**Background**

Window factories push rubber gaskets into PVC and aluminium profile bars by hand, which is slow and leaves stretched seals that shrink back from the corners. We want a stand-alone through-feed machine that places two gaskets in a bar in one pass. The buyer is a dealer who sets up window lines and fits each machine to one factory's tables, gaskets and guarding.

**Goals**

- One operator offers a bar; both gaskets go in together and are cut within 5 mm of the bar's end.
- The next bar starts without threading the gaskets by hand.
- Feed speed adjustable up to at least 0.6 m/s.
- Pressing force adjustable up to 590 N.
- Bars up to 6.5 m and 20 kg, 35 to 95 mm wide and 30 to 120 mm high, with two upward grooves 20 to 70 mm apart.
- First gasket: head 8 x 4 mm, foot 4 x 3.5 mm. Other sections will follow.
- The operator changes bar size and gasket with hand tools only, and can return to a noted bar size.

**Constraints**

- 25 machines a year; works cost up to €12,000.
- Floor space 8.5 x 0.9 m with doors shut; bars may overhang the ends.
- Up to 260 kg, complete.
- The bar's underside runs 895 mm above the floor, level with the factories' tables.
- Supply: 3 x 400 V, 16 A, and air at 6 bar.
- Indoors at 10 to 35 °C, among PVC and aluminium swarf.
- Safety distances to ISO 13857.
- The maker is a general machine builder with machining, sheet, welding and assembly shops. Its suppliers cast, mould, extrude, grind, harden and coat.

## Design

**Two soft strands and one moving bar**

The gasket must arrive at the bar's speed, unstretched, and be pressed where the bar cannot give way. So I put a pressure roller almost over a driven feed roller, with the bar between them. A second feed roller 262 mm downstream keeps pulling when the bar's tail has left the first.

The pressing force settles the cylinder. A 32 mm bore at 6 bar gives 483 N. Even with the press slide's estimated 80 N of weight that is 563 N, short of 590. A 40 mm bore gives 1,257 mm² x 0.6 MPa = 754 N, so with the slide's weight 590 N needs about 4.1 bar before friction. A regulator in the line to the cap end sets the force, and the lift keeps full pressure.

Each strand runs through a two-part inlet whose channel slopes at 15 degrees into the pressure roller. A knurled strand roller passes through both inlets and pushes the strands. It could have its own motor, but that would need matching to the bar within a per cent or so. A round belt from the pressure roller does this for almost nothing: 48.5 / 11.5 x 12 / 50 = 1.01, so the strands run 1% ahead and only while the bar moves.

Grooves 20 mm apart decide how the inlets are split. Two equal 14 mm halves would hold the strands 28 mm apart. I make the body 20 mm and the cover 8 mm, with the covers facing each other, which brings the strands to 16 mm. The widest setting, between the front cheek and the belt, is about 85 mm.

Cutting behind the nip is impossible, because the strand is already in its groove. I cut 58 mm before it, with the bar's tail under the blades. The remaining strand is 47 mm of channel and 13 mm round the roller, so it ends about 2 mm long. As the bar runs out, its last 58 mm turn the strand roller and bring the new ends to the nip. Two 20 mm pistons give 628 mm² x 0.6 MPa = 377 N for both blades.

Heavy reels would make the head stretch the gasket. A driven spool therefore works as a capstan above the infeed: it runs 14% faster than the bar and slips until the strands draw tight. Its 4.6 N m at 31 mm radius gives 148 N.

**Setting the size and holding the nip true**

The bar's rear face is my datum. Two side rollers there are fixed, and two move on a slide with a Tr16x4 screw, for bars 30 to 105 mm wide. Centring the bar would need a left-and-right screw and would shift every groove with the width.

For height, one long cylinder could do everything, but on low bars its yoke would hang 120 mm further below the bushes. I split the motion into a 120 mm carriage on a Tr12x3 screw and a 50 mm press stroke. At full stroke the roller's underside stands 18 to 138 mm above the track. Both screws have a lead angle of about 5 degrees and hold themselves at any friction above 0.09; a knob also clamps the carriage. Handwheels with counters make both settings repeatable and cost far less than motors.

The pressure roller stands 101 mm beside the cylinder, so 590 N makes a couple of 60 N m. Two 20 mm rods take it in bushes with centres 110 mm apart: 60 / 0.11 / 2 = 273 N on each, or 0.55 MPa over 20 x 25 mm. The cylinder also stands 150 mm in front of the carriage's rods, which adds 89 N m. With bushes 277 mm apart, the two couples load each by about 190 N, at either end of the height range.

Welded masts will not hold the head parallel to the feed roller. The head therefore sits on four tapped pads over shims that peel by 0.05 mm.

**Pulling the bar, and carrying 6.5 m of it**

If the nip force and the whole bar's weight lay on the feed rollers, friction of 0.5 would pass (590 + 200) x 0.5 = 395 N. The 0.37 kW motor with a 7.5:1 worm gearbox gives 15 N m, or 600 N at 25 mm radius. At 73 Hz, for 0.70 m/s, torque falls to 10 or 11 N m, still at least 400 N. That barely exceeds 395 N, on a guessed friction and before chain losses, so the friction has to be measured; at 0.6 m/s it is about 480 N. One inverter rated 1.9 A feeds this motor (1.1 A) and the puller's (0.35 A), which saves a drive and keeps their speeds in step.

Chains join the rollers. The drive chain pulls 15 / 0.0229 = 655 N, 45 mm beyond the rear bearing, which puts 38 MPa into a 20 mm journal. Tripled for the link chain, keyway and sharp shoulder, that is about 115 MPa, against some 250 MPa for C45 in rotating bending.

One 1.6 m conveyor deck at each end would be cheaper, but its last infeed roller would stand 2,093 mm before the nip, while a full bar's middle starts at 3,250 mm. Two decks reach 3,767 mm before and 3,550 mm after.

**Making 25 a year**

At this volume I avoid moulds and dies. The stand is sawn 50 x 2.5 mm square tube, welded and powder coated. Its 14.4 m, conveyor legs included, weighs 52 kg; a 5 mm wall would add 48 kg and take the machine past 260 kg. Track rails are laser cut, with open slots into which the rollers drop. Covers and decks are laser-cut sheet, mostly bent. Where a wall is too thin to tap, tubes take rivet nuts and sheets clinch nuts.

The head's blocks are 6061, milled from flat bar. The cheeks are laser cut, then reamed in one jig and located on a round and a diamond pin. The pressure roller is acetal, to spare the profile's face and keep the slide light. Blades are hardened O1. Bearings, conveyor rollers, chains, cylinders, lead screws, gearmotors and switchgear are bought.

Four air tubes and three sensor leads hang in a loop beside the carriage, long enough for 170 mm of height and press travel together, then go down behind the column. Emergency stop and door switch vent the air and take the torque off both motors. The press head then sinks by its own 80 N, so it still needs a rod lock that holds it up.

The stand is welded and coated first, then takes the feed drive, width unit and track rollers. The head is built on the bench, lowered onto two ledges, shimmed and screwed. Cabinet, guard, puller, controls, air and conveyors follow. For service, the puller's housing slides off to the left, and both gearboxes move in slots to tension their chains.

**Where it stands against the brief**

- Two gaskets in one pass: laid out with two inlets feeding one roller; that both seat fully is to be tested.
- Cut within 5 mm: to be tested. Geometry uses 2 mm, and stopping from a 30 mm/s creep must fit in the rest.
- No threading between bars: to be tested.
- Speed: met, 0.70 m/s against 0.6.
- Force: met; 754 N at 6 bar and 80 N of weight, less about 110 N of bush friction, leave over 700 N for 590.
- Bar width and height: met, 30 to 105 and 18 to 138 mm, for 35 to 95 and 30 to 120.
- Groove spacing: met, 16 to about 85 mm, for 20 to 70.
- Bars of 6.5 m and 20 kg: met; the middle is always carried, and all 200 N bend a single PVC roller at only 3 MPa.
- Other gasket sections: prepared by exchangeable inlets, for heads narrower than the 10 mm blades. All three pairs drawn fit the first section; each further one needs its own.
- Hand tools only: met, but a new gasket section means taking off the front cheek, because the strand roller runs through the inlets. That buys a positive strand drive, but the buyer must still say whether the operator may do it.
- Return to a noted bar size: met once a rule is supplied. Counters repeat the width and the head's height, but the inlets and the collars on the track rollers would still have to be set to the bar each time. So the inlet bar has an engraved millimetre scale, its zero set to the front cheek's inner face; as drawn, the inlets' outer faces read 33 and 103 mm. For the collars a 200 mm steel rule must come with the machine; it isn't in the parts list yet. It fits between the rails, 208 mm apart, and is held against the front one; for a 70 mm bar the collars' outer faces stand at 68.5 and 163.5 mm.
- Floor space: met as drawn, 7.63 x 0.73 m; the gasket reels, tunnels and spools' cover must still fit within 8.5 x 0.9 m.
- Mass: estimated at 225 kg of 260 without the tunnels and the spools' cover, to be weighed with them.
- Bar at 895 mm: met, with levelling feet.
- Supply: met, about 650 W at 400 V behind a 6 A breaker, and 6 bar air.
- Temperature: to be tested on the shut cabinet, which I estimate runs 13 K above the room. From 20 to 35 °C the pressure roller grows 0.18 mm between its bearings, which have 0.6 mm of float.
- Swarf: the flange bearings are sealed and the chains enclosed; the other bearings and wear are to be tested.
- ISO 13857: missed at the bar's windows, and at the puller's spools, which turn open above the infeed. The infeed window is 126 mm wide and 116 mm from the nip, where even a 120 mm opening calls for 850 mm. The shields and apron narrow the way in but do not close it beside a bar. Before release each window must get a closed tunnel, its mouth at most 120 mm wide and at least 850 mm from the nearest danger point, and the spools a cover; narrow slots let the strands through. The infeed tunnel and this cover need interlocked doors, because the inlets' screws, the track rollers' collars and new strands are reached through them. The model still lacks the tunnels, the spools' cover and their interlocked doors.
- 25 a year: met, without product-specific moulds or dies.
- Works cost: not costed; parts and hours must be priced against €12,000 before release. The single inverter, hand-set axes, belt-driven strand roller and tool-free processes serve it.

design.py (build123d, millimetres) builds the pieces and their assembly, and ends with product, the parts list, where each made piece names the folder of its shop programs. Its other words: bodies: what moves as one, the first standing still; joins: how the copies of a body hold; joints: a tree, each at 0 in the pose drawn; stops: copies that meet at the end of a range; loops: pins that close a linkage; couples: gears, screws, belts and cables; cables: drawn only; order: each copy with the way it comes from, and how far; show: about six seconds of the product at work; along: threaded on before the wire is fixed; carries: the load of its use; yearly: how many are made in a year; spec: the ratings, loads, sizes and flows of such a product; drives: what moves each axis; tools: tool points with their payload; unit: two parts of one bought reducer or screw; tolerances: datums, sizes and fits that matter, by piece. Part 1 of 6:

FILE: design.py
"""Through-feed gasket inserting machine for window profiles.

x runs along the track in the feed direction, y to the rear, z up. The origin lies on the floor under the stand's front left corner.
"""
import functools
import math

from build123d import *


# ---- Stand
TUBE, TUBE_WALL, TUBE_R = 50, 2.5, 4
STAND_L, STAND_D = 900, 430
BED_Z = 840  # top of the three beams
BEAM_Y = (0, 215, 335)  # front faces
LEG_FOOT, LEG_TOP = 50, BED_Z - 2 * TUBE
SIDE_RAIL_Z, SHELF_RAIL_Z = (90, 505), 275  # undersides
FOOT_PLATE, FOOT_PLATE_T, FOOT_STUD, FOOT_H = 60, 8, 12, 28  # levelling feet
FOOT_BAR = 400  # under the far end of each conveyor
VENT = 3.5  # lets the air out of a tube that welding closes
PLUG_HEAD, PLUG_DEEP = 4, 15
SHELF_X, SHELF_L, SHELF_T = 125, 632, 12
SHELF_Z = SHELF_RAIL_Z + TUBE + SHELF_T
SHELF_HOLE = 52
SPARE_GREY, SPARE_BLUE = [(188, 88), (188, 177), (296, 177)], [(188, 266), (296, 266)]
SPARE_COLLAR_AT = (101, 174)  # outer faces, set for other profiles
SHELF_EMPTY = [(296, 88), (442, 177), (442, 355)]
SPARE_INLETS = [(356, 90, (92, 150)), (389, 264, (66, 98))]  # the bar's left end and y, and the channels of its two inlets along it

# ---- Track and feed (A1)
ROLLER_D, ROLLER_L, ROLLER_Z = 50, 200, 870
RAIL_X, RAIL_L, RAIL_H = 10, 852, 48
FRONT_RAIL_T, REAR_RAIL_T = 6, 8
RAIL_FOOT = (420, 14, 3)
TRACK_Y, TRACK_W = 40, 208  # between the rails
REAR_RAIL_Y = TRACK_Y + TRACK_W
ROLLER_GAP = (TRACK_W - ROLLER_L) / 2
AXLE_SLOT, JOURNAL_SLOT = 9, 24
BAR_DATUM, BAR_W, BAR_W_MIN, BAR_W_MAX = 191, 70, 30, 105  # rear face of the profile bar, its width as set, and the range
COLLAR_D, COLLAR_W, COLLAR_CONE, COLLAR_PLAY = 66, 12, 5, 0.5  # the cones lead in a bar that is offered 5 aside
COLLAR_AT = (BAR_DATUM - BAR_W - COLLAR_PLAY - COLLAR_W - TRACK_Y, BAR_DATUM + COLLAR_PLAY + COLLAR_W - TRACK_Y)  # outer faces, from the roller's front end
CHAIN_PITCH, CHAIN_ROLLER, CHAIN_PLATE, CHAIN_INNER, CHAIN_W = 9.525, 6.35, 8.2, 5.8, 10.7  # ISO 606, 06B-1
TEETH, SPROCKET_OD, SPROCKET_T, SPROCKET_HUB, SPROCKET_L = 15, 49.7, 5.3, 34, 25
LINK_CHAIN, DRIVE_CHAIN, PULLER_CHAIN = 70, 60, 44  # pitches
CHAIN_SLACK = 0.3  # off each distance between centres
LINK_SPAN, DRIVE_SPAN, PULLER_SPAN = [(links - TEETH) / 2 * CHAIN_PITCH - CHAIN_SLACK for links in (LINK_CHAIN, DRIVE_CHAIN, PULLER_CHAIN)]
FEED_X = [553 + k * LINK_SPAN for k in (0, 1)]
GUIDE_ROLLER_X, CARRY_ROLLER_X = (27, 395), 225
CORE_D, JOURNAL, SHAFT_PLAY, FLAT = 44, 20, 0.02, 1  # FLAT: depth of a flat under a set screw
STEEL_PRESS, ACETAL_PRESS = 0.02, 0.08  # interference of a turning outer ring in its seat
FEED_JOURNAL_L = 87
KEY, KEY_L, KEY_DEEP, KEY_AT = 6, 20, 3.5, 10  # DIN 6885 A; KEY_AT from the sprocket's teeth
CHAIN_Y = (283, 308.5)
TENSIONER_Z, TENSIONER, TENSIONER_SCREWS, TENSIONER_SPACER = 778, (70, 64, 20), 50, 35  # under the link chain's slack run
B6001, B6002 = (12, 28, 8, 17.1), (15, 32, 9, 20.4)  # ISO 15: bore, outside, width, inner ring
KFL_BOLTS, KFL_L, KFL_W, KFL_T, KFL_H, KFL_RING, KFL_RING_L = 71, 90, 55, 8, 15, 28, 22  # KFL004 flange bearing
FEED_RATIO, DRIVE_ANGLE = 7.5, -100  # the drive chain's direction from the second feed roller
GEAR_X = FEED_X[1] + DRIVE_SPAN * math.cos(math.radians(DRIVE_ANGLE))
GEAR_Z = ROLLER_Z + DRIVE_SPAN * math.sin(math.radians(DRIVE_ANGLE))
WORM_OFFSET, WORM_BACK, WORM_FLANGE, WORM_BOLTS = 40, 72, 70, 64  # size 040 worm gearbox
SLOT_WASHER = 1.6  # ISO 7089, M6 and M8: carries the head of a gearbox's screw across its slot
MOTOR_71, MOTOR_56 = (138, 213, 105, 64), (110, 172, 80, 48)  # IEC frames: over the fins, length, flange, rotor
MOTOR_PLATE_X, MOTOR_PLATE_Z, MOTOR_PLATE = 440, 575, (407, 255, 6)
DRIVE_COVER_X, DRIVE_COVER_Z, DRIVE_COVER, DRIVE_COVER_CORNER = 505, 605, (342, 234), (240, 195)
CHAIN_GUARD_TOP, CHAIN_GUARD_L, CHAIN_GUARD_D, CHAIN_GUARD_LIP = 903, 353, 96, 28
CHAIN_GUARD_H, CHAIN_WALL_T = 58, 3
DRIVE_STAND_OFF, STAND_OFF, COVER_T = 60, 50, 1.5
HOOD_X, HOOD_TOP, HOOD, HOOD_T, SENSOR_Z = 262, 910, (84, 66, 60), 2, 899
BRIDGE_PLATE_X, NIP_TOP, NIP_T, NIP_EDGE = 440, 886, 2, 26  # NIP_EDGE from a feed roller's axis leaves a gap of 5
TAIL_SENSOR_Z, TAIL_SENSOR, SENSOR_NUT = 903, (12, 55), 6  # looks across the track under the blades
TAIL_BRACKET_AT, TAIL_BRACKET = (470, 846), (33, 70, 4)

# ---- Conveyors
DECK_T, DECK_H, DECK_MID, DECK_Z = 1.5, 142, 134, 892
DECK_W = TRACK_W + 2 * DECK_T
DECK_L, DECK_ROLLERS = 1600, 4  # two decks in a row carry the middle of a 6.5 m bar before and after its pass
DECK_HOLE, DECK_HOLE_AT, DECK_HOLE_Z = 4.5, 40, (771, 874)
DECK_GAP, DECK_ROLLER, DECK_WINDOW, DECK_SCREW = (33, 12), 88, (40, 188), 17
DECK_ROLLER_GAP = 12  # between a conveyor roller's end and the deck's side
BRACKET_T, BRACKET_WEB, BRACKET_WING, BRACKET_NOTCH = 6, 46, (65, 100), 12

# ---- Width setting (A2)
GUIDE_ROD, BUSH_D, BUSH_L = 20, 23, 25  # wrapped bushes ISO 3547
WHEEL_X, WHEEL_Y, WHEEL_Z, WHEEL_D = 790, -80, 750, 125
WIDTH_PLATE_X, WIDTH_PLATE, WIDTH_PLATE_GRIP = 603, (232, 15, 70), 32
WIDTH_PLATE_Y = (20, BEAM_Y[1])
WIDTH_ROD_X = (625, 735)
WIDTH_RANGE = (BAR_W - BAR_W_MAX, BAR_W - BAR_W_MIN)
SLIDE_Y = WIDTH_PLATE_Y[0] + WIDTH_PLATE[1] - WIDTH_RANGE[0]
SLIDE = (217, WIDTH_PLATE_Y[1] - WIDTH_RANGE[1] - SLIDE_Y, 46)
TR16, TR12 = (16, 4, 10, 28, 32, 48, 12, 38), (12, 3, 8, 18, 27, 37, 8, 28)  # thread, lead, journal (under the roots of 11.5 and 8.5); nut d and length, flange d and thickness, bolt circle
SIDE_ROLLER_X, SIDE_ROLLER_Z, SIDE_ROLLER_D, SIDE_ROLLER_H, SIDE_PIN = (620, 715), 880, 26, 35, 10
GUIDE_X, GUIDE_L, MOVING_GUIDE_T, FIXED_GUIDE = 603, 130, 25, (35, 80)
COUNTER, COUNTER_RING_L = (34, 52, 30), 38
WIDTH_COLLAR, HEIGHT_COLLAR = (TR16[2], 20, 10, 3), (TR12[2], 16, 8, 3)  # DIN 705 B: bore, outside, length, pin
END_FLOAT = 0.1  # of a lead screw, set when its collar is drilled and pinned
THRUST_T = 1.2  # DIN 988 hardened washer between a thread's end and its bush

# ---- Guard and rear cabinet
GUARD_X, GUARD_W, GUARD_TOP = 432, 434, 1564
GUARD_X1 = GUARD_X + GUARD_W
POST_W, POST_D, POST_WALL = 20, 30, 2
PANEL_T, PANEL_D, PANEL_Z, PANEL_TOP = 1.5, 265, 895, 1560
PERF, PERF_PITCH, PERF_FIRST, PERF_COUNT = 10, 15, (12, 15), (16, 43)  # square holes; the first from the panel's lower front corner
WINDOW_Y, WINDOW_H = (69, 195), 322  # the bar's way through each panel
WINDOW_NOTCH = (30, 27)  # at the foot of its rear edge
WALL_T, WALL_Y, CABINET_Y, WALL_LIP, WALL_Z = 2, 246, 540, 24, BED_Z + 2
MAST_TOP = 1550
CABINET_GAP = 0.8  # round the cabinet's floor and ceiling, IP4X
GEAR_PLATE_Z, GEAR_PLATE = 945, (GUARD_W - 2 * WALL_T - 2 * CABINET_GAP, 445, 2)
GROMMET_AT, GROMMET_HOLE = (413, 1000), 12.5
PANE_Z, PANE = 880, (389, 662, 5)
HINGE_Z, HINGE_L, HINGE_LEAF, HINGE_T = (1450, 965), 36, 18, 3  # lower hinge
HINGE_X = GUARD_X1 - POST_W - 1
CATCH_Z, CATCH = 1428, (12, 18, 36)
HANDLE_X, HANDLE_Z, HANDLE_L = 464, 1220, 100
DOOR_SWITCH_X, DOOR_SWITCH = 486, (84, 22, 25)

# ---- Column and head carriage (A3)
HEAD_X, HEAD_Y, COLUMN_Y, COLUMN_RODS = GUARD_X + GUARD_W / 2, 150, 300, 140
HEIGHT_RANGE = (-90, 30)
COLUMN_BLOCK, COLUMN_Z = (418, 45, 25), (953, 1400)
COLUMN_PAD, COLUMN_SHIM = (40, 25, 10), (35, 24, 1)  # the shims are peeled until the pressure roller lies parallel to the feed roller
CARRIAGE_Y, CARRIAGE_W, CARRIAGE_T, CARRIAGE_BLOCK = 255, 190, 15, (60, 40)
LOWER_BLOCK_Z = COLUMN_Z[0] + COLUMN_BLOCK[2] - HEIGHT_RANGE[0]
UPPER_BLOCK_Z = COLUMN_Z[1] - HEIGHT_RANGE[1] - CARRIAGE_BLOCK[1]
HEIGHT_SCREW_Z, CRANK_Z, CRANK_D, CRANK_H = 1215, GUARD_TOP + 5, 100, 22
ROOF_BEARING, ROOF_BEARING_BOLTS = (44, 17, 5), 31
ARM, ARM_Z = (100, 150, 30), 1395
ARM_TOP = ARM_Z + ARM[2]
ANGLE_T, ANGLE_D, ANGLE_H, ANGLE_SCREWS = 5, 90, 58, (70, 60)
GUIDE_BLOCK_X, GUIDE_BLOCK_Z, GUIDE_BLOCK = 616, 1100, (130, 160, 70)
SLEEVE_SEAT, SLEEVE_D, SLEEVE_L = 30, 34, 135  # holds the bushes of a press rod 110 apart, for a load 101 off the cylinder
STRAP_Y = CARRIAGE_Y - GUIDE_BLOCK[1]
STRAP, STRAP_SPACER, STRAP_HOLE_Z = (36, 320, 6), 23, 1309
CROSSBAR_X, CROSSBAR_Z, CROSSBAR = 480, 1227, (367, 40, 6)
CROSSBAR_Y = STRAP_Y - STRAP[2] - STRAP_SPACER - CROSSBAR[2]
SHIELD_X, SHIELD_Z, SHIELD_LIP, SHIELD, SHIELD_T = (434, 860), (1278, 1240), (89, 56), (177, 286), 2  # infeed, outfeed
SHIELD_SLOT, SHIELD_SLOT_AT = (136, 5.5), 26  # from the lip's edge

# ---- Press (A4) and cutter (A5)
PRESS_STROKE, CUT_STROKE = 50, 25
CYL_BORE, CYL_E, CYL_L, CYL_CAP, CYL_TG, CYL_PILOT, CYL_ROD, CYL_WH, CYL_STUD = 40, 54, 105 + PRESS_STROKE, 30, 38, 35, 16, 30, 24  # ISO 15552
PRESS_X, PRESS_Z, PRESS_D, PRESS_W = 548, 1103, 100, 128  # the pressure roller bears on the first feed roller
PRESS_FLOAT = 0.3  # behind each bearing, for the acetal to grow
YOKE_X, YOKE_Y, YOKE_Z, YOKE = 606, 82, 1071, (129, 136, 25)
DOWEL, DOWEL_L, DOWEL_X = 8, 20, (615, 647)  # a round and a diamond pin locate each cheek
DIAMOND_D, DIAMOND_LAND, DIAMOND_PRESS = 7.95, 2, 0.03  # the head takes up 0.09 of error in the holes' distance; the shank's interference
PRESS_ROD_X, PRESS_ROD_Y, PRESS_ROD_L = 712, (120, 180), 235
CLAMP_COLLAR, CLAMP_SCREW_AT, CLAMP_SLIT = (40, 15), (14.5, 5.5), 1.5
PUSH_ROD_D = 20
PUSH_ROD_L = ARM_Z - CYL_L - CYL_WH - YOKE_Z - YOKE[2]
CHEEK_T, CHEEK_R, CHEEK_ARM, CHEEK_BLEND, CHEEK_EAR_Z, CHEEK_POST = 10, 43, 107, 25, (1062, 1136), (36, 169)
PRESS_SPACER = (YOKE[1] - PRESS_W) / 2
CAP_D, CAP_T = 36, 4
INLET_X, INLET_Z, INLET_BAR, INLET_BAR_L, INLET_BAR_Y = 463, 1120, 20, 200, 50  # the bar is 20 h7; its flat sets the soles level
INLET_T, INLET_COVER_T, INLET_TAIL, INLET_NOSE, INLET_TOP = 20, 8, 20, 50, 21  # body and cover part on the channel's middle; the others from the bar's axis
INLET_CLEAR = 1.5  # to the pressure roller and to the apron
SOLE, SOLE_CLEAR, SOLE_SCREWS = (53, INLET_T + INLET_COVER_T, 2), 0.5, (6, 38)  # SOLE_CLEAR above the pressure roller's underside
INLET_SOLE = INLET_Z - PRESS_Z + PRESS_D / 2 - SOLE_CLEAR - SOLE[2]
INLET_SCREWS = [(17, 11), (36, -47)]
GASKET_HEAD, GASKET_FOOT = (8, 4), (4, 3.5)  # width and height of the section that these inlets are cut for
CHANNEL_SLOPE, CHANNEL_PLAY, FUNNEL, FUNNEL_FLARE = 15, 0.2, 5.5, 1.5  # the channel's roof is a tangent of the pressure roller
GASKET_Y = (HEAD_Y - 15, HEAD_Y + 15)
STRAND_ROLLER_AT, STRAND_ROLLER_D, STRAND_SQUEEZE, STRAND_AXLE, STRAND_FLOAT = 78, 24, 0.8, 8, 0.2  # STRAND_ROLLER_AT up the channel from the pressure roller
STRAND_ROLLER_L = YOKE[1] - 2 - 2 * STRAND_FLOAT
BACKING_ROLLER, BACKING_PIN = (8, 3.9), (3, 12)  # runs under the gasket's foot
BELT_D, BELT_GROOVE, BELT_Y, BELT_R = 3, 3.6, 210, (48.5, 11.5)  # pitch radii: the strands run 1% ahead of the bar, and go in unstretched
APRON_Z, APRON, APRON_SCREW_Z, APRON_SLOTS = 1056, (176, 144, 4), (1070, 1102), {1076.5: (132, 10), INLET_Z: (156, 5)}  # slots for the strands and for a key
BLADE_X, BLADE_Z, BLADE, BLADE_PLAY, BLADE_BEVEL, BLADE_PIN_Z = 489, 1082, (10, 106, 2), 0.1, 25, 1181
BLADE_BEAM, BLADE_BEAM_Z, BLADE_BEAM_SLOT, BLADE_FLOAT = (148, 37, 4), 1169, (132, 8.7), 1.5  # drives the blades wherever their inlets are set
CUTTER, CUTTER_PLATE, CUTTER_BORE, CUTTER_ROD, CUTTER_RODS = (25, 64, 82 + CUT_STROKE), 12, 20, 10, 28  # twin-rod cylinder
CUTTER_X = BLADE_X + BLADE[2] + BLADE_FLOAT + BLADE_BEAM[2]
CUTTER_Z = BLADE_BEAM_Z + BLADE_BEAM[1] + 2
BRIDGE, BRIDGE_Z = (12, YOKE[1], 50), 1217

# ---- Strand puller (A6) and strand guides
SPOOLS = [(209, 1376), (339, 1302)]  # x, z; the first is driven
PULLER_RATIO, PULLER_ANGLE, PULLER_TAKE_UP = 8, 29, 4  # the driven spool runs 14% faster than the bar
PULLER_X = SPOOLS[0][0] + PULLER_SPAN * math.cos(math.radians(PULLER_ANGLE))
PULLER_Z = SPOOLS[0][1] + PULLER_SPAN * math.sin(math.radians(PULLER_ANGLE))
PLANET_D, PLANET_L, PLANET_PILOT, PLANET_BOLTS = 80, 70, 50, 68  # size 80 planetary gearbox
HOUSING_X, HOUSING_Y, HOUSING_Z, HOUSING, HOUSING_CORNER = 156, 273.5, 1253, (269, 300), (143, 155)
PULLER_BACK_Y, PULLER_BACK_T, PULLER_LIP = HOUSING_Y + COVER_T + STAND_OFF, 5, 62
PULLER_CHAIN_Y = 293
FILLER_Z, FILLER_H = 1282, 114  # shuts the slots on which the housing slides off
SPOOL_Y, SPOOL_L, SPOOL_JOURNAL_L, SPOOL_TYRE = 88, 174, 92, 62
FLANGE_Y, FLANGE_D, FLANGE_T, FLANGE_HUB, FLANGE_HUB_L = (114, 236), 100, 6, 60, 10
OUTER_X, OUTER_Y, OUTER_Z, OUTER_H, OUTER_T, OUTER_R, OUTER_FOOT = 194, 50, 1338, 100, 6, 9, (154, 62)
TIE_X, TIE_Z, TIE_D = 398, (1370, 1302), 16
HANGER_T, HANGER_Y, HANGER_STRAP, HANGER_Z, HANGER_BAND, HANGER_LIP = 5, (14, 232), 38, 1240, (1261, 1420), 90
HANGER_X = GUARD_X - PANEL_T - HANGER_T
POST_X, STRAND_POST, POST_BEND, EYE_Z = (130, 136), 12, 15, 1100
POST_CLAMP, POST_SET = (30, 30, 44), 18  # the clamps' size
EYE_D, EYE_BORE, EYE_W, EYE_SEAT = 36, 22, 16, 6
MOTOR_SWITCH_Y, MOTOR_SWITCH_Z, MOTOR_SWITCH = 358, 1125, (86, 120, 32, 80)

# ---- Control box and air
BOX_X, BOX_Z, BOX, BOX_WALL, LID_D = 530, 721, (270, 210, 100), 3, 22
BOX_WASHER = 1.6
BUTTON_X, BUTTON_Y, BUTTON_HOLE = (452, 504, 556, 608), -50, 22.3  # IEC 60947-5-1
SIDE_BUTTON_Z = (745, 690)  # stop and reset, in the box's right side
BOX_GLANDS, GLAND_HOLE = [(445, -36), (525, -80), (545, -36), (585, -36)], 20.2  # M20
CABINET_GLANDS, EARTH_AT = [(530, 470), (636, 415), (670, 415), (704, 415)], (600, 1190)
WALL_EARTH_AT, COVER_EARTH_AT, STAND_EARTH_Z = (505, 1290), (560, 1320), 875
DIN_W, DIN_H, DIN_L, DIN_SCREWS, BOX_RAIL_Z, CABINET_RAIL = 35, 7.5, 240, 150, 705, (730, 1070)  # EN 60715
INVERTER_AT, INVERTER = (530, 1075), (72, 145, 128)
SERVICE_X, SERVICE_Y, SERVICE_Z, SERVICE_PITCH = -93, 30, 500, 40
SERVICE_GAUGE, REGULATOR_GAUGE = 34, 42
SERVICE_BRACKET_AT, SERVICE_BRACKET = (-115, 455), (160, 42, 5)
VALVE_PANEL_X, VALVE_PANEL_Z, VALVE_PANEL = 55, 510, (435, 225, 2)
PRESS_VALVE_AT, CUTTER_VALVE_AT, DUMP_VALVE_AT, PRESSURE_SWITCH_AT = (415, 605), (415, 680), (125, 610), (215, 582)
VALVE, VALVE_PORT, TEE_H, TEE_ARM = (60, 27, 20), 16, 16, 19
REGULATORS_AT = [(875, 0, 632), (296, STAND_D, 612)]  # press force, cutter supply

PITCH = {3: 0.5, 4: 0.7, 5: 0.8, 6: 1, 8: 1.25, 10: 1.5, 12: 1.75}  # ISO 261
CLEARANCE = {3: 3.4, 4: 4.5, 5: 5.5, 6: 6.6, 8: 9, 10: 11}  # ISO 273
HEADS = {  # diameter or width across flats, height, key
    "ISO4762": {4: (7, 4, 3), 5: (8.5, 5, 4), 6: (10, 6, 5), 8: (13, 8, 6)},
    "ISO7380": {4: (7.6, 2.2, 2.5), 5: (9.5, 2.75, 3), 6: (10.5, 3.3, 4), 8: (14, 4.4, 5)},
    "ISO10642": {3: (6.72, 1.86, 2), 4: (8.96, 2.48, 2.5), 5: (11.2, 3.1, 3)},
    "ISO4017": {6: (10, 4, 0), 8: (13, 5.3, 0)},
    "ISO4026": {4: (4, 0, 2), 5: (5, 0, 2.5), 6: (6, 0, 3)},
}
CAP, BUTTON, SUNK, HEX, GRUB = HEADS
RIVET_NUT, RIVET_HEAD = {4: (6.1, 8), 5: (7.1, 9), 6: (9.1, 11)}, 0.5  # hole and length as set; the small countersunk head
CLINCH_NUT, CLINCH_COLLAR, CLINCH_SHANK = {4: (5.4, 7.9), 5: (6.4, 8.7)}, 2, 1.4  # hole and collar diameter

# ======== Where each copy stands ========
X, Y, Z = Vector(1, 0, 0), Vector(0, 1, 0), Vector(0, 0, 1)
AT, SCREWS, THREADS, NUTS = {}, {}, {}, []
BOTH = (-1, 1)


def facing(point, way, across=None):
    """A place at the point whose z looks along way."""
    return Location(Plane(Vector(point), x_dir=across or (Y if abs(way.X) > 0.9 else X), z_dir=way))


def keyed(x, y, z, angle, way=Y):
    """A place on a shaft that runs from front to rear, with its x toward the key."""
    return facing((x, y, z), way, Vector(math.cos(math.radians(angle)), 0, math.sin(math.radians(angle))))


def channel(back, above):
    """A point of an inlet, so far up its channel from the pressure roller and so far above the gasket's top."""
    return Vector(PRESS_X - INLET_X, PRESS_Z - INLET_Z) + Vector(-back, above - PRESS_D / 2).rotate(Axis.Z, -CHANNEL_SLOPE)


def channel_at(x, above):
    """The point at x of the line that runs so far above the gasket's top."""
    return channel((channel(0, above).X - x) / math.cos(math.radians(CHANNEL_SLOPE)), above)


def deck_rollers():
    """The distances of a deck's rollers from its end."""
    return [DECK_ROLLER + k * (DECK_L - 2 * DECK_ROLLER) / (DECK_ROLLERS - 1) for k in range(DECK_ROLLERS)]


def place(names, *places):
    for name in names.split(", "):
        AT.setdefault(name, []).extend(places)


def screws(name, kind, d, length, way, points):
    """Screws that bear on the points, with their heads toward way. Those that hold metal to metal go in with medium thread lock; none goes near PC or ABS."""
    SCREWS[name] = (kind, d, length)
    place(name, *[facing(p, way) for p in points])


def set_screws(name, d, length, hubs, radius, z):
    """A set screw along the x of each hub, with its tip on that radius."""
    SCREWS[name] = (GRUB, d, length)
    place(name, *[hub * facing((radius + length, 0, z), X) for hub in hubs])


def nuts(kind, host, screw, depth, *numbers):
    """Gives these copies of a screw (or all) a nut in the thin wall of the host copy, so deep under their heads."""
    name = f"{kind} nut M{SCREWS[screw][1]}"
    for k in numbers or range(1, len(AT[screw]) + 1):
        place(name, AT[screw][k - 1] * Pos(0, 0, -depth))
        NUTS.append((name, len(AT[name]), host))


# Stand
HALF = TUBE / 2
LEG_X, LEG_Y = (HALF, STAND_L - HALF), (HALF, STAND_D - HALF)
MAST_X = (GUARD_X + WALL_T + HALF, GUARD_X1 - WALL_T - HALF)
MAST_Y = BEAM_Y[2] + HALF
for name, y in zip(("Front beam", "Middle beam", "Rear beam"), BEAM_Y):
    place(name, facing((0, y + HALF, BED_Z - HALF), X))
    place("Tube plug", facing((0, y + HALF, BED_Z - HALF), -X), facing((STAND_L, y + HALF, BED_Z - HALF), X))
place("Cross tube", *[facing((x, 0, LEG_TOP + HALF), Y, way) for x, way in zip(LEG_X, (-X, X))])
place("Tube plug", *[facing((x, y, LEG_TOP + HALF), way) for x in LEG_X for y, way in ((0, -Y), (STAND_D, Y))])
place("Left leg", Pos(LEG_X[0], LEG_Y[0], LEG_FOOT))
place("Right leg", Pos(LEG_X[1], LEG_Y[0], LEG_FOOT))
place("Rear leg", *[Pos(x, LEG_Y[1], LEG_FOOT) for x in LEG_X])
place("Side rail", *[facing((x, TUBE, z + HALF), Y, -X) for x in LEG_X for z in SIDE_RAIL_Z])
place("Shelf rail", *[facing((TUBE, y, SHELF_RAIL_Z + HALF), X) for y in LEG_Y])
place("Back rail", facing((TUBE, LEG_Y[1], SIDE_RAIL_Z[1] + HALF), X))
place("Left mast", Pos(MAST_X[0], MAST_Y, BED_Z))
place("Right mast", Pos(MAST_X[1], MAST_Y, BED_Z))
place("Tube plug", *[Pos(x, MAST_Y, MAST_TOP) for x in MAST_X])
place("Front rail", facing((RAIL_X, TRACK_Y, BED_Z), -Y))
place("Rail foot", Pos(RAIL_X, TRACK_Y - FRONT_RAIL_T - RAIL_FOOT[1], BED_Z))
place("Rear rail", facing((RAIL_X, REAR_RAIL_Y + REAR_RAIL_T, BED_Z), -Y))
place("Infeed bridge", facing((BRIDGE_PLATE_X, TRACK_Y, BED_Z), X))
place("Nip guard", facing((RAIL_X + RAIL_L, REAR_RAIL_Y, BED_Z), -X, -Y))
place("Shelf", Pos(SHELF_X, 0, SHELF_Z - SHELF_T))
screws("Shelf screw", SUNK, 5, 25, Z, [(x, y, SHELF_Z) for x in (SHELF_X + 30, SHELF_X + SHELF_L - 30) for y in LEG_Y])

# Conveyors
for end, way, gap in zip((0, STAND_L), (-X, X), DECK_GAP):
    for fixing, spread in (("Bracket screw", 70), ("Extension screw", 11)):
        start = end + way.X * gap
        far = start + way.X * (DECK_L + DECK_GAP[1])
        rollers = [start + way.X * s for s in deck_rollers()]
        place("Conveyor deck", facing((start + way.X * DECK_L / 2, DECK_MID, DECK_Z), -Z))
        place("Conveyor bracket", facing((end, DECK_MID, LEG_TOP + 2), way, Y * way.X), facing((far, DECK_MID, LEG_TOP + 2), -way, -Y * way.X))
        place("Conveyor leg", facing((far + way.X * HALF, DECK_MID, LEG_FOOT), Z, -way))
        place("Tube plug", Pos(far + way.X * HALF, DECK_MID, BED_Z - TUBE))
        place("Conveyor roller tube, Conveyor roller heads, Conveyor roller axle", *[facing((x, DECK_MID - TRACK_W / 2, ROLLER_Z), Y) for x in rollers])
        screws(fixing, CAP, 6, 16, way, [(end + way.X * BRACKET_T, DECK_MID + s * spread, LEG_TOP + HALF) for s in BOTH])
        screws("Conveyor leg screw", CAP, 6, 16, -way, [(far - way.X * BRACKET_T, DECK_MID + s * 11, LEG_TOP + HALF) for s in BOTH])
        for side in (-Y, Y):
            y = DECK_MID + side.Y * DECK_W / 2
            screws("Deck screw", BUTTON, 6, 8, side, [(start + way.X * s, y, z) for s in (DECK_SCREW, DECK_L - DECK_SCREW) for z in (LEG_TOP + 35, LEG_TOP + 90)])
            screws("Conveyor roller screw", BUTTON, 8, 12, side, [(x, y, ROLLER_Z) for x in rollers])
        end, gap = far + way.X * TUBE, DECK_GAP[1]
FEET = [(x, y) for y in LEG_Y for x in LEG_X] + [(leg.position.X, DECK_MID) for leg in AT["Conveyor leg"][::2]]
place("Foot plate", *[Pos(x, y, LEG_FOOT - FOOT_PLATE_T) for x, y in FEET])
place("Foot bar", *[Pos(leg.position.X, DECK_MID, LEG_FOOT - FOOT_PLATE_T) for leg in AT["Conveyor leg"][1::2]])
FEET += [(bar.position.X, DECK_MID + s * (FOOT_BAR - FOOT_PLATE) / 2) for bar in AT["Foot bar"] for s in BOTH]
place("Levelling foot", *[Pos(x, y, 0) for x, y in FEET])
place("Foot nut", *[facing((x, y, LEG_FOOT - FOOT_PLATE_T), -Z) for x, y in FEET])

# Guide rollers on the track, and their spares on the shelf
TRACK_ROLLERS = [facing((x, TRACK_Y, ROLLER_Z), Y, Z) for x in (*GUIDE_ROLLER_X, CARRY_ROLLER_X)]
SPARE_ROLLERS = [facing((x, y, SHELF_Z + SPARE_COLLAR_AT[1]), -Z, Vector(-1, -1, 0).normalized()) for x, y in SPARE_GREY + SPARE_BLUE]
place("Guide roller tube, Guide roller heads, Guide roller axle", *TRACK_ROLLERS[:2], *SPARE_ROLLERS[:3])
place("Blue roller tube, Blue roller heads, Blue roller axle", TRACK_ROLLERS[2], *SPARE_ROLLERS[3:])
for rollers, faces in ((TRACK_ROLLERS[:2], COLLAR_AT), (SPARE_ROLLERS, SPARE_COLLAR_AT)):
    place("Roller collar", *[roller * facing((0, 0, z), way) for roller in rollers for z, way in zip(faces, (Z, -Z))])
screws("Spare roller screw", CAP, 8, 12, Z, [roller.position for roller in SPARE_ROLLERS])
set_screws("Collar set screw", 4, 8, AT["Roller collar"], ROLLER_D / 2, (COLLAR_W - COLLAR_CONE + 1) / 2)
for y, way, rollers in ((TRACK_Y - FRONT_RAIL_T, -Y, (*GUIDE_ROLLER_X, CARRY_ROLLER_X, *FEED_X)), (REAR_RAIL_Y + REAR_RAIL_T, Y, (*GUIDE_ROLLER_X, CARRY_ROLLER_X))):
    place("Roller washer", *[facing((x, y, ROLLER_Z), way) for x in rollers])
    screws("Roller screw", HEX, 8, 20, way, [(x, y + 2 * way.Y, ROLLER_Z) for x in rollers])
place("Sensor hood", facing((HOOD_X, REAR_RAIL_Y + REAR_RAIL_T + HOOD[1], HOOD_TOP), -Z))
place("Bar sensor", Pos(HOOD_X + HOOD[0] / 2, REAR_RAIL_Y + REAR_RAIL_T + 6, HOOD_TOP - HOOD_T))
screws("Hood screw", BUTTON, 5, 12, -Y, [(HOOD_X + s, REAR_RAIL_Y, ROLLER_Z) for s in (16, HOOD[0] - 16)])
screws("Sensor screw", BUTTON, 4, 10, Z, [(HOOD_X + HOOD[0] / 2, REAR_RAIL_Y + REAR_RAIL_T + s, HOOD_TOP) for s in (16, 32)])
TAIL_X, TAIL_Y = BLADE_X + BLADE[2] / 2, REAR_RAIL_Y + REAR_RAIL_T
place("Tail bracket", facing((TAIL_BRACKET_AT[0], TAIL_Y + TAIL_BRACKET[2], TAIL_BRACKET_AT[1]), -Y))
place("Tail sensor", facing((TAIL_X, REAR_RAIL_Y, TAIL_SENSOR_Z), Y))
place("Sensor nut", facing((TAIL_X, TAIL_Y, TAIL_SENSOR_Z), -Y), facing((TAIL_X, TAIL_Y + TAIL_BRACKET[2], TAIL_SENSOR_Z), Y))
screws("Tail bracket screw", BUTTON, 5, 12, Y, [(TAIL_BRACKET_AT[0] + s, TAIL_Y + TAIL_BRACKET[2], ROLLER_Z) for s in (8, TAIL_BRACKET[0] - 8)])

# Feed drive: a sprocket at a chain's far end stands half a tooth on
KEY_UP, KEY_ON = 90, 90 + 180 / TEETH
KFL_Y = REAR_RAIL_Y + REAR_RAIL_T
for x, angle in zip(FEED_X, (KEY_ON, KEY_UP)):
    place("Feed roller core, Feed roller tyre, Feed bearing inner, Feed bearing outer", keyed(x, TRACK_Y + ROLLER_GAP, ROLLER_Z, angle))
    place("Feed stub", keyed(x, TRACK_Y, ROLLER_Z, angle))
    place("Flange bearing", keyed(x, KFL_Y, ROLLER_Z, 0))
    place("Flange bearing ring", keyed(x, KFL_Y, ROLLER_Z, angle))
    place("Sprocket", keyed(x, CHAIN_Y[0], ROLLER_Z, angle))
    screws("Feed bearing screw", CAP, 8, 16, Y, [(x + s * KFL_BOLTS / 2, KFL_Y + KFL_T, ROLLER_Z) for s in BOTH])
place("Sprocket", keyed(FEED_X[1], CHAIN_Y[1], ROLLER_Z, KEY_UP), keyed(GEAR_X, CHAIN_Y[1], GEAR_Z, KEY_ON, -Y))
place("Link chain", keyed(FEED_X[1], CHAIN_Y[0], ROLLER_Z, 180, -Y))
place("Drive chain", keyed(FEED_X[1], CHAIN_Y[1], ROLLER_Z, DRIVE_ANGLE, -Y))
MOTOR_PLATE_Y = BEAM_Y[2] - MOTOR_PLATE[2]
place("Motor plate", facing((MOTOR_PLATE_X, BEAM_Y[2], MOTOR_PLATE_Z), -Y))
place("Feed gear case", facing((GEAR_X, BEAM_Y[2], GEAR_Z), -Y))
place("Feed gear output", keyed(GEAR_X, BEAM_Y[2], GEAR_Z, KEY_ON, -Y))
place("Feed motor stator, Feed motor rotor", facing((GEAR_X - WORM_FLANGE, BEAM_Y[2] + WORM_BACK, GEAR_Z + WORM_OFFSET), X, -Z))
place("Gearbox washer", *[facing((GEAR_X + a * WORM_BOLTS / 2, MOTOR_PLATE_Y, GEAR_Z + b * WORM_BOLTS / 2), -Y) for a in BOTH for b in BOTH])
screws("Gearbox screw", HEX, 8, 20, -Y, [washer.position - Y * SLOT_WASHER for washer in AT["Gearbox washer"]])
TENSIONER_POSTS = [Vector((sum(FEED_X) + s * TENSIONER_SCREWS) / 2, MOTOR_PLATE_Y, TENSIONER_Z) for s in BOTH]
place("Chain tensioner", facing((sum(FEED_X) / 2, MOTOR_PLATE_Y - TENSIONER_SPACER, TENSIONER_Z), -Y))
place("Tensioner spacer", *[facing(p, -Y) for p in TENSIONER_POSTS])
screws("Tensioner screw", CAP, 6, 55, -Y, [p - Y * (TENSIONER_SPACER + TENSIONER[2] - 6) for p in TENSIONER_POSTS])
place("Chain wall", facing((DRIVE_COVER_X + 2 * COVER_T, BEAM_Y[2] + TUBE_R + CHAIN_WALL_T, BED_Z), -Y))
place("Chain guard", facing((DRIVE_COVER_X, REAR_RAIL_Y - COVER_T + CHAIN_GUARD_D, CHAIN_GUARD_TOP), -Z))
screws("Chain guard screw", BUTTON, 5, 8, -Y, [(x, REAR_RAIL_Y - COVER_T, ROLLER_Z + 11) for x in (FEED_X[0] + 40, FEED_X[1] - 55)])
place("Drive cover", facing((DRIVE_COVER_X, MOTOR_PLATE_Y - DRIVE_STAND_OFF - COVER_T, DRIVE_COVER_Z + DRIVE_COVER[1]), Y))
DRIVE_POSTS = [(DRIVE_COVER_X + 70, MOTOR_PLATE_Y, DRIVE_COVER_Z + DRIVE_COVER[1] - 70), (DRIVE_COVER_X + DRIVE_COVER[0] - 16, MOTOR_PLATE_Y, GEAR_Z - 8)]
place("Drive stand-off", *[facing(p, -Y) for p in DRIVE_POSTS])
screws("Drive cover screw", BUTTON, 5, 8, -Y, [(x, y - DRIVE_STAND_OFF - COVER_T, z) for x, y, z in DRIVE_POSTS])

# Width setting
SLIDE_TOP, SLIDE_BACK = WHEEL_Z + SLIDE[2] / 2, SLIDE_Y + SLIDE[1]
WIDTH_PLATE_Z = BED_Z - TUBE - WIDTH_PLATE[2]
SIDE_ROLLER_Y = (BAR_DATUM - BAR_W - SIDE_ROLLER_D / 2, BAR_DATUM + SIDE_ROLLER_D / 2)
place("Width front plate", Pos(WIDTH_PLATE_X, WIDTH_PLATE_Y[0], WIDTH_PLATE_Z))
place("Width rear plate", Pos(WIDTH_PLATE_X, WIDTH_PLATE_Y[1], WIDTH_PLATE_Z))
place("Width rod", *[facing((x, WIDTH_PLATE_Y[0], WHEEL_Z), Y) for x in WIDTH_ROD_X])
place("Width slide", Pos(WIDTH_PLATE_X, SLIDE_Y, SLIDE_TOP - SLIDE[2]))
place("Width bush", *[facing((x, y, WHEEL_Z), way) for y, way in ((SLIDE_Y, Y), (SLIDE_BACK, -Y)) for x in WIDTH_ROD_X])
place("Width nut", facing((WHEEL_X, SLIDE_BACK, WHEEL_Z), Y))
WIDTH_SHOULDER = WIDTH_PLATE_Y[0] + WIDTH_PLATE[1] + 1 + THRUST_T
place("Width lead screw, Width thrust washer", facing((WHEEL_X, WIDTH_SHOULDER, WHEEL_Z), -Y))
place("Width journal bush", facing((WHEEL_X, WIDTH_PLATE_Y[0], WHEEL_Z), -Y), facing((WHEEL_X, WIDTH_PLATE_Y[0] + WIDTH_PLATE[1], WHEEL_Z), Y))
place("Width counter, Width counter ring", facing((WHEEL_X, WIDTH_PLATE_Y[0], WHEEL_Z), -Y))
place("Width collar", AT["Width counter"][0] * Pos(0, 0, 1 + END_FLOAT + COUNTER_RING_L))
place("Width collar pin", AT["Width collar"][0] * facing((0, 0, WIDTH_COLLAR[2] / 2), X))
place("Handwheel", facing((WHEEL_X, WHEEL_Y, WHEEL_Z), -Y))
place("Moving guide", Pos(GUIDE_X, SIDE_ROLLER_Y[0] - MOVING_GUIDE_T / 2, SLIDE_TOP))
place("Fixed guide", Pos(GUIDE_X, BEAM_Y[1] - FIXED_GUIDE[0], SIDE_ROLLER_Z - FIXED_GUIDE[1]))
SIDE_ROLLERS = [Pos(x, y, SIDE_ROLLER_Z) for y in SIDE_ROLLER_Y for x in SIDE_ROLLER_X]
place("Side roller", *SIDE_ROLLERS[:2], SIDE_ROLLERS[3])
place("Datum roller", SIDE_ROLLERS[2])
place("Side roller pin", *SIDE_ROLLERS)
screws("Width plate screw", CAP, 6, 45, -Z, [(x, y + WIDTH_PLATE[1] / 2, BED_Z - TUBE - WIDTH_PLATE_GRIP) for y in WIDTH_PLATE_Y for x in (sum(WIDTH_ROD_X) / 2, WHEEL_X + 35)])
screws("Width rod set screw", GRUB, 6, 10, -Z, [(x, y + WIDTH_PLATE[1] / 2, WHEEL_Z - GUIDE_ROD / 2 - 10) for y in WIDTH_PLATE_Y for x in WIDTH_ROD_X])
screws("Width nut screw", CAP, 5, 20, Y, [(WHEEL_X + p.position.X, SLIDE_BACK + TR16[6], WHEEL_Z + p.position.Y) for p in PolarLocations(TR16[7] / 2, 4, 45)])
screws("Moving guide screw", CAP, 8, 60, -Z, [(sum(WIDTH_ROD_X) / 2 + s * 30, SIDE_ROLLER_Y[0], SLIDE_TOP - SLIDE[2]) for s in BOTH])
screws("Fixed guide screw", CAP, 6, 45, -Y, [(GUIDE_X + s, BEAM_Y[1] - FIXED_GUIDE[0], BED_Z - HALF) for s in (20, GUIDE_L - 20)])
screws("Counter screw", CAP, 4, 40, -Y, [(WHEEL_X + s * 10, WIDTH_PLATE_Y[0] - COUNTER[2], WHEEL_Z + 17) for s in BOTH])
set_screws("Counter set screw", 4, 5, AT["Width counter ring"], TR16[2] / 2, COUNTER[2] + 5)
set_screws("Handwheel set screw", 5, 8, AT["Handwheel"], TR16[2] / 2 - FLAT, -22)

# Column and head carriage
COLUMN_ROD_X = [HEAD_X + s * COLUMN_RODS / 2 for s in BOTH]
COLUMN_FRONT, COLUMN_TOP = BEAM_Y[2] - COLUMN_PAD[2] - COLUMN_SHIM[2] - COLUMN_BLOCK[1], COLUMN_Z[1] + COLUMN_BLOCK[2]
HEIGHT_SHOULDER = COLUMN_Z[1] - 1 - THRUST_T
CARRIAGE_X, CARRIAGE_BACK = HEAD_X - CARRIAGE_W / 2, CARRIAGE_Y + CARRIAGE_T
ARM_Y = CARRIAGE_Y - ARM[1]
place("Column pad", *[facing((x, BEAM_Y[2], z + COLUMN_BLOCK[2] / 2), -Y) for x in MAST_X for z in COLUMN_Z])
place("Column shim", *[seat * Pos(0, 0, COLUMN_PAD[2]) for seat in AT["Column pad"]])
place("Column ledge", *[Pos(x, BEAM_Y[2] - COLUMN_PAD[1] / 2, COLUMN_Z[1] - COLUMN_PAD[2]) for x in MAST_X])
place("Column foot", Pos(HEAD_X - COLUMN_BLOCK[0] / 2, COLUMN_FRONT, COLUMN_Z[0]))
place("Column top", Pos(HEAD_X - COLUMN_BLOCK[0] / 2, COLUMN_FRONT, COLUMN_Z[1]))
place("Column rod", *[Pos(x, COLUMN_Y, COLUMN_Z[0]) for x in COLUMN_ROD_X])
place("Carriage plate", Pos(CARRIAGE_X, CARRIAGE_Y, LOWER_BLOCK_Z))
place("Lower bush block", Pos(CARRIAGE_X, CARRIAGE_BACK, LOWER_BLOCK_Z))
place("Upper bush block", Pos(CARRIAGE_X, CARRIAGE_BACK, UPPER_BLOCK_Z))
place("Column bush", *[facing((x, COLUMN_Y, z), way) for z, way in ((LOWER_BLOCK_Z, Z), (UPPER_BLOCK_Z + CARRIAGE_BLOCK[1], -Z)) for x in COLUMN_ROD_X])
place("Height nut", facing((HEAD_X, COLUMN_Y, UPPER_BLOCK_Z), -Z))
place("Height lead screw, Height thrust washer", Pos(HEAD_X, COLUMN_Y, HEIGHT_SHOULDER))
place("Height journal bush", Pos(HEAD_X, COLUMN_Y, COLUMN_TOP), facing((HEAD_X, COLUMN_Y, COLUMN_Z[1]), -Z))
place("Height counter, Height counter ring", facing((HEAD_X, COLUMN_Y, COLUMN_TOP), Z, -Y))
place("Height collar", Pos(HEAD_X, COLUMN_Y, COLUMN_TOP + 1 + END_FLOAT + COUNTER_RING_L))
place("Height collar pin", AT["Height collar"][0] * facing((0, 0, HEIGHT_COLLAR[2] / 2), X))
place("Height clamp knob", facing((COLUMN_ROD_X[1] + (GUIDE_ROD - SHAFT_PLAY) / 2, COLUMN_Y, LOWER_BLOCK_Z + BUSH_L + 6), X))
place("Height wheel", Pos(HEAD_X, COLUMN_Y, CRANK_Z))
place("Roof bearing", facing((HEAD_X, COLUMN_Y, GUARD_TOP), -Z))
place("Roof bearing nut", *[facing((HEAD_X + s * ROOF_BEARING_BOLTS / 2, COLUMN_Y, GUARD_TOP - ROOF_BEARING[2]), -Z) for s in BOTH])
place("Cylinder arm", Pos(HEAD_X - ARM[0] / 2, ARM_Y, ARM_Z))
place("Head angle", facing((HEAD_X, STRAP_Y + 2 * ANGLE_T, ARM_TOP + ANGLE_T), -Z))
place("Guide block", Pos(GUIDE_BLOCK_X, STRAP_Y, GUIDE_BLOCK_Z))
place("Guide sleeve", *[Pos(PRESS_ROD_X, y, GUIDE_BLOCK_Z) for y in PRESS_ROD_Y])
place("Press bush", *[facing((PRESS_ROD_X, y, z), way) for z, way in ((GUIDE_BLOCK_Z, Z), (GUIDE_BLOCK_Z + SLEEVE_L, -Z)) for y in PRESS_ROD_Y])
place("Head strap", facing((HEAD_X - STRAP[0] / 2, STRAP_Y, GUIDE_BLOCK_Z), -Y))
place("Crossbar spacer", Pos(HEAD_X - STRAP[0] / 2, CROSSBAR_Y + CROSSBAR[2], CROSSBAR_Z - CROSSBAR[1] / 2))
place("Crossbar", facing((CROSSBAR_X, CROSSBAR_Y + CROSSBAR[2], CROSSBAR_Z - CROSSBAR[1] / 2), -Y))
for name, x, z, lip, way in zip(("Infeed shield", "Shield"), SHIELD_X, SHIELD_Z, SHIELD_LIP, (X, -X)):
    place(name, facing((x, CROSSBAR_Y - SHIELD_T, z), way))
    screws("Shield screw", BUTTON, 5, 8, -Y, [(x + way.X * (lip - SHIELD_SLOT_AT), CROSSBAR_Y - SHIELD_T, CROSSBAR_Z + s * 10) for s in BOTH])
screws("Column screw", CAP, 8, 45, -Y, [(x, COLUMN_FRONT + 9, z + COLUMN_BLOCK[2] / 2) for x in MAST_X for z in COLUMN_Z])
screws("Column rod set screw", GRUB, 6, 12, Y, [(x, COLUMN_Y + GUIDE_ROD / 2 + 12, z + COLUMN_BLOCK[2] / 2) for x in COLUMN_ROD_X for z in COLUMN_Z])
screws("Bush block screw", CAP, 8, 30, -Y, [(HEAD_X + s * 40, CARRIAGE_Y, z + CARRIAGE_BLOCK[1] / 2) for s in BOTH for z in (LOWER_BLOCK_Z, UPPER_BLOCK_Z)])
screws("Guide block screw", CAP, 8, 30, Y, [(GUIDE_BLOCK_X + a, CARRIAGE_BACK, GUIDE_BLOCK_Z + b) for a in (16, GUIDE_BLOCK[0] - 16) for b in (18, GUIDE_BLOCK[2] - 15)])
screws("Arm screw", CAP, 8, 30, Y, [(HEAD_X + s * 34, CARRIAGE_BACK, ARM_Z + ARM[2] / 2) for s in (-1, 0, 1)])
screws("Height nut screw", CAP, 4, 16, -Z, [(HEAD_X + p.position.X, COLUMN_Y + p.position.Y, UPPER_BLOCK_Z - TR12[6]) for p in PolarLocations(TR12[7] / 2, 4, 45)])
screws("Angle screw", CAP, 6, 16, Z, [(HEAD_X + s * ANGLE_SCREWS[0] / 2, ARM_Y + 16 + b, ARM_TOP + ANGLE_T) for s in BOTH for b in (0, ANGLE_SCREWS[1])])
screws("Strap screw", BUTTON, 6, 16, -Y, [(HEAD_X, STRAP_Y - STRAP[2], GUIDE_BLOCK_Z + z) for z in (22, 54)])
screws("Strap top screw", BUTTON, 5, 12, -Y, [(HEAD_X, STRAP_Y - STRAP[2], ARM_Z + z) for z in (-12, 12)])
screws("Crossbar screw", CAP, 6, 35, Y, [(HEAD_X, STRAP_Y, CROSSBAR_Z + s * 10) for s in BOTH])
screws("Height counter screw", CAP, 4, 40, Z, [(HEAD_X + 17, COLUMN_Y + s * 10, COLUMN_TOP + COUNTER[2]) for s in BOTH])
screws("Roof bearing screw", BUTTON, 4, 12, Z, [(HEAD_X + s * ROOF_BEARING_BOLTS / 2, COLUMN_Y, GUARD_TOP + COVER_T) for s in BOTH])
set_screws("Height counter set screw", 4, 6, AT["Height counter ring"], TR12[2] / 2, COUNTER[2] + 5)
set_screws("Height wheel set screw", 5, 8, AT["Height wheel"], TR12[2] / 2 - FLAT, 6)

# Press and cutter
YOKE_TOP, YOKE_BACK = YOKE_Z + YOKE[2], YOKE_Y + YOKE[1]
CHEEK_FACES = ((YOKE_Y - CHEEK_T, -Y), (YOKE_BACK + CHEEK_T, Y))
BRIDGE_X = CUTTER_X + CUTTER[0]
place("Press cylinder, Press cylinder caps, Press piston", Pos(HEAD_X, HEAD_Y, ARM_Z))
place("Press fitting", *[facing((HEAD_X + CYL_E / 2, HEAD_Y, ARM_Z - z), X) for z in (CYL_CAP / 2, CYL_L - CYL_CAP / 2)])
place("Press reed switch", *[facing((HEAD_X, HEAD_Y + CYL_E / 2 - 1.5, ARM_Z - z), Y) for z in (CYL_CAP + 22, CYL_CAP + 22 + PRESS_STROKE)])
place("Push rod", Pos(HEAD_X, HEAD_Y, YOKE_TOP))
place("Yoke", Pos(YOKE_X, YOKE_Y, YOKE_Z))
place("Press rod", *[Pos(PRESS_ROD_X, y, YOKE_Z) for y in PRESS_ROD_Y])
place("Depth collar", *[Pos(PRESS_ROD_X, y, GUIDE_BLOCK_Z + SLEEVE_L + PRESS_STROKE) * Rot(0, 0, -90) for y in PRESS_ROD_Y])  # set for the full stroke
place("Head cheek", *[facing((PRESS_X, y, PRESS_Z), -Y) for y in (YOKE_Y, YOKE_BACK + CHEEK_T)])
place("Pressure roller", facing((PRESS_X, YOKE_Y + PRESS_SPACER, PRESS_Z), Y))
place("Pressure axle", facing((PRESS_X, YOKE_Y - CHEEK_T + 0.5, PRESS_Z), Y))
place("Pressure bearing inner, Pressure bearing outer", facing((PRESS_X, YOKE_Y + PRESS_SPACER, PRESS_Z), Y), facing((PRESS_X, YOKE_BACK - PRESS_SPACER, PRESS_Z), -Y))
place("Pressure spacer", facing((PRESS_X, YOKE_Y, PRESS_Z), Y), facing((PRESS_X, YOKE_BACK, PRESS_Z), -Y))
place("Inlet bar", facing((INLET_X, INLET_BAR_Y, INLET_Z), Y, -X))
INLETS = [facing((INLET_X, y, INLET_Z), -Y) for y in GASKET_Y]
for x, y, channels in SPARE_INLETS:
    place("Inlet bar", facing((x, y, SHELF_Z + INLET_TOP), X, -Y))
    INLETS += [facing((x + s, y, SHELF_Z + INLET_TOP), -X, Y) for s in channels]  # they lie soles up
place("Gasket inlet, Inlet cover", *INLETS[::2])
place("Mirrored gasket inlet, Mirrored inlet cover", *INLETS[1::2])
STRAND_ROLLER_IN = channel(STRAND_ROLLER_AT, STRAND_ROLLER_D / 2 - STRAND_SQUEEZE)
BACKING_ROLLER_IN = channel(STRAND_ROLLER_AT, -GASKET_HEAD[1] - GASKET_FOOT[1] - BACKING_ROLLER[0] / 2)

for inlet, hand in zip(INLETS, (1, -1) * 3):
    frame, middle = Plane(inlet), hand * (INLET_T - INLET_COVER_T) / 2
    place("Inlet sole", inlet * facing((-INLET_TAIL, -INLET_SOLE, middle), -Y))
    place("Backing roller", inlet * facing(BACKING_ROLLER_IN, Z * hand))
    place("Backing pin", AT["Backing roller"][-1] * Pos(0, 0, -5))
    screws("Inlet screw", SUNK, 4, 16, frame.z_dir * -hand, [frame.from_local_coords((x, y, -hand * INLET_COVER_T)) for x, y in INLET_SCREWS])
    screws("Sole screw", SUNK, 3, 8, -frame.y_dir, [frame.from_local_coords((x - INLET_TAIL, -INLET_SOLE - SOLE[2], middle)) for x in SOLE_SCREWS])
    screws("Inlet set screw", GRUB, 6, 10, -frame.x_dir, [frame.from_local_coords((FLAT - INLET_BAR / 2 - 10, 0, hand * INLET_T / 2))])
STRAND_X, STRAND_Z, STRAND_Y = INLET_X + STRAND_ROLLER_IN.X, INLET_Z + STRAND_ROLLER_IN.Y, YOKE_Y + 1 + STRAND_FLOAT
APRON_X = INLET_X - INLET_TAIL - INLET_CLEAR
place("Strand roller", facing((STRAND_X, STRAND_Y, STRAND_Z), Y))
place("Strand roller bush", facing((STRAND_X, STRAND_Y, STRAND_Z), -Y), facing((STRAND_X, STRAND_Y + STRAND_ROLLER_L, STRAND_Z), Y))
place("Strand axle", facing((STRAND_X, YOKE_BACK + CHEEK_T, STRAND_Z), -Y))
place("Strand belt", facing((PRESS_X, BELT_Y, PRESS_Z), Y, Vector(STRAND_X - PRESS_X, 0, STRAND_Z - PRESS_Z).normalized()))
place("Apron", facing((APRON_X - APRON[2], HEAD_Y, APRON_Z), X))
place("Cutter bridge", Pos(BRIDGE_X, YOKE_Y, BRIDGE_Z))
place("Cutter cylinder, Cutter piston", Pos(CUTTER_X + CUTTER[0] / 2, HEAD_Y, CUTTER_Z))
place("Cutter fitting", *[facing((CUTTER_X + CUTTER[0] / 2, HEAD_Y + CUTTER[1] / 2, CUTTER_Z + z), Y) for z in (76, CUTTER[2] - 10)])
place("Cutter reed switch", facing((CUTTER_X + CUTTER[0] / 2, HEAD_Y - CUTTER[1] / 2, CUTTER_Z + CUTTER[2] - 20), -Y))
place("Blade beam", facing((CUTTER_X - BLADE_BEAM[2], HEAD_Y, BLADE_BEAM_Z), X))
place("Blade", *[facing((BLADE_X, y, BLADE_Z), X) for y in GASKET_Y])
place("Blade nut", *[facing((BLADE_X, y, BLADE_PIN_Z), -X) for y in GASKET_Y])
screws("Cylinder screw", CAP, 6, 35, Z, [(HEAD_X + a * CYL_TG / 2, HEAD_Y + b * CYL_TG / 2, ARM_TOP - 7) for a in BOTH for b in BOTH])
screws("Push rod screw", CAP, 8, 30, -Z, [(HEAD_X, HEAD_Y, YOKE_Z + 9)])
screws("Press rod set screw", GRUB, 6, 12, X, [(PRESS_ROD_X + GUIDE_ROD / 2 - FLAT + 12, y, YOKE_Z + YOKE[2] / 2) for y in PRESS_ROD_Y])
screws("Depth collar screw", CAP, 6, 16, X, [(collar * Pos(*CLAMP_SCREW_AT, CLAMP_COLLAR[1] / 2)).position for collar in AT["Depth collar"]])
for y, way in CHEEK_FACES:
    place("Axle cap", facing((PRESS_X, y, PRESS_Z), way))
    screws("Axle screw", CAP, 6, 16, way, [(PRESS_X, y + way.Y * CAP_T, PRESS_Z)])
    for name, x in zip(("Cheek dowel", "Diamond pin"), DOWEL_X):
        place(name, facing((x, y, YOKE_Z + YOKE[2] / 2), -way))
    screws("Cheek screw", BUTTON, 6, 20, way, [(sum(DOWEL_X) / 2, y, YOKE_Z + YOKE[2] / 2)])
    screws("Bridge screw", BUTTON, 5, 20, way, [(BRIDGE_X + BRIDGE[0] / 2, y, BRIDGE_Z + z) for z in (10, BRIDGE[2] - 10)])
    screws("Apron screw", BUTTON, 4, 12, -X, [(APRON_X - APRON[2], y - way.Y * CHEEK_T / 2, z) for z in APRON_SCREW_Z])
screws("Inlet bar set screw", GRUB, 5, 12, -X, [(INLET_X - INLET_BAR / 2 + FLAT - 12, YOKE_Y - CHEEK_T / 2, INLET_Z)])
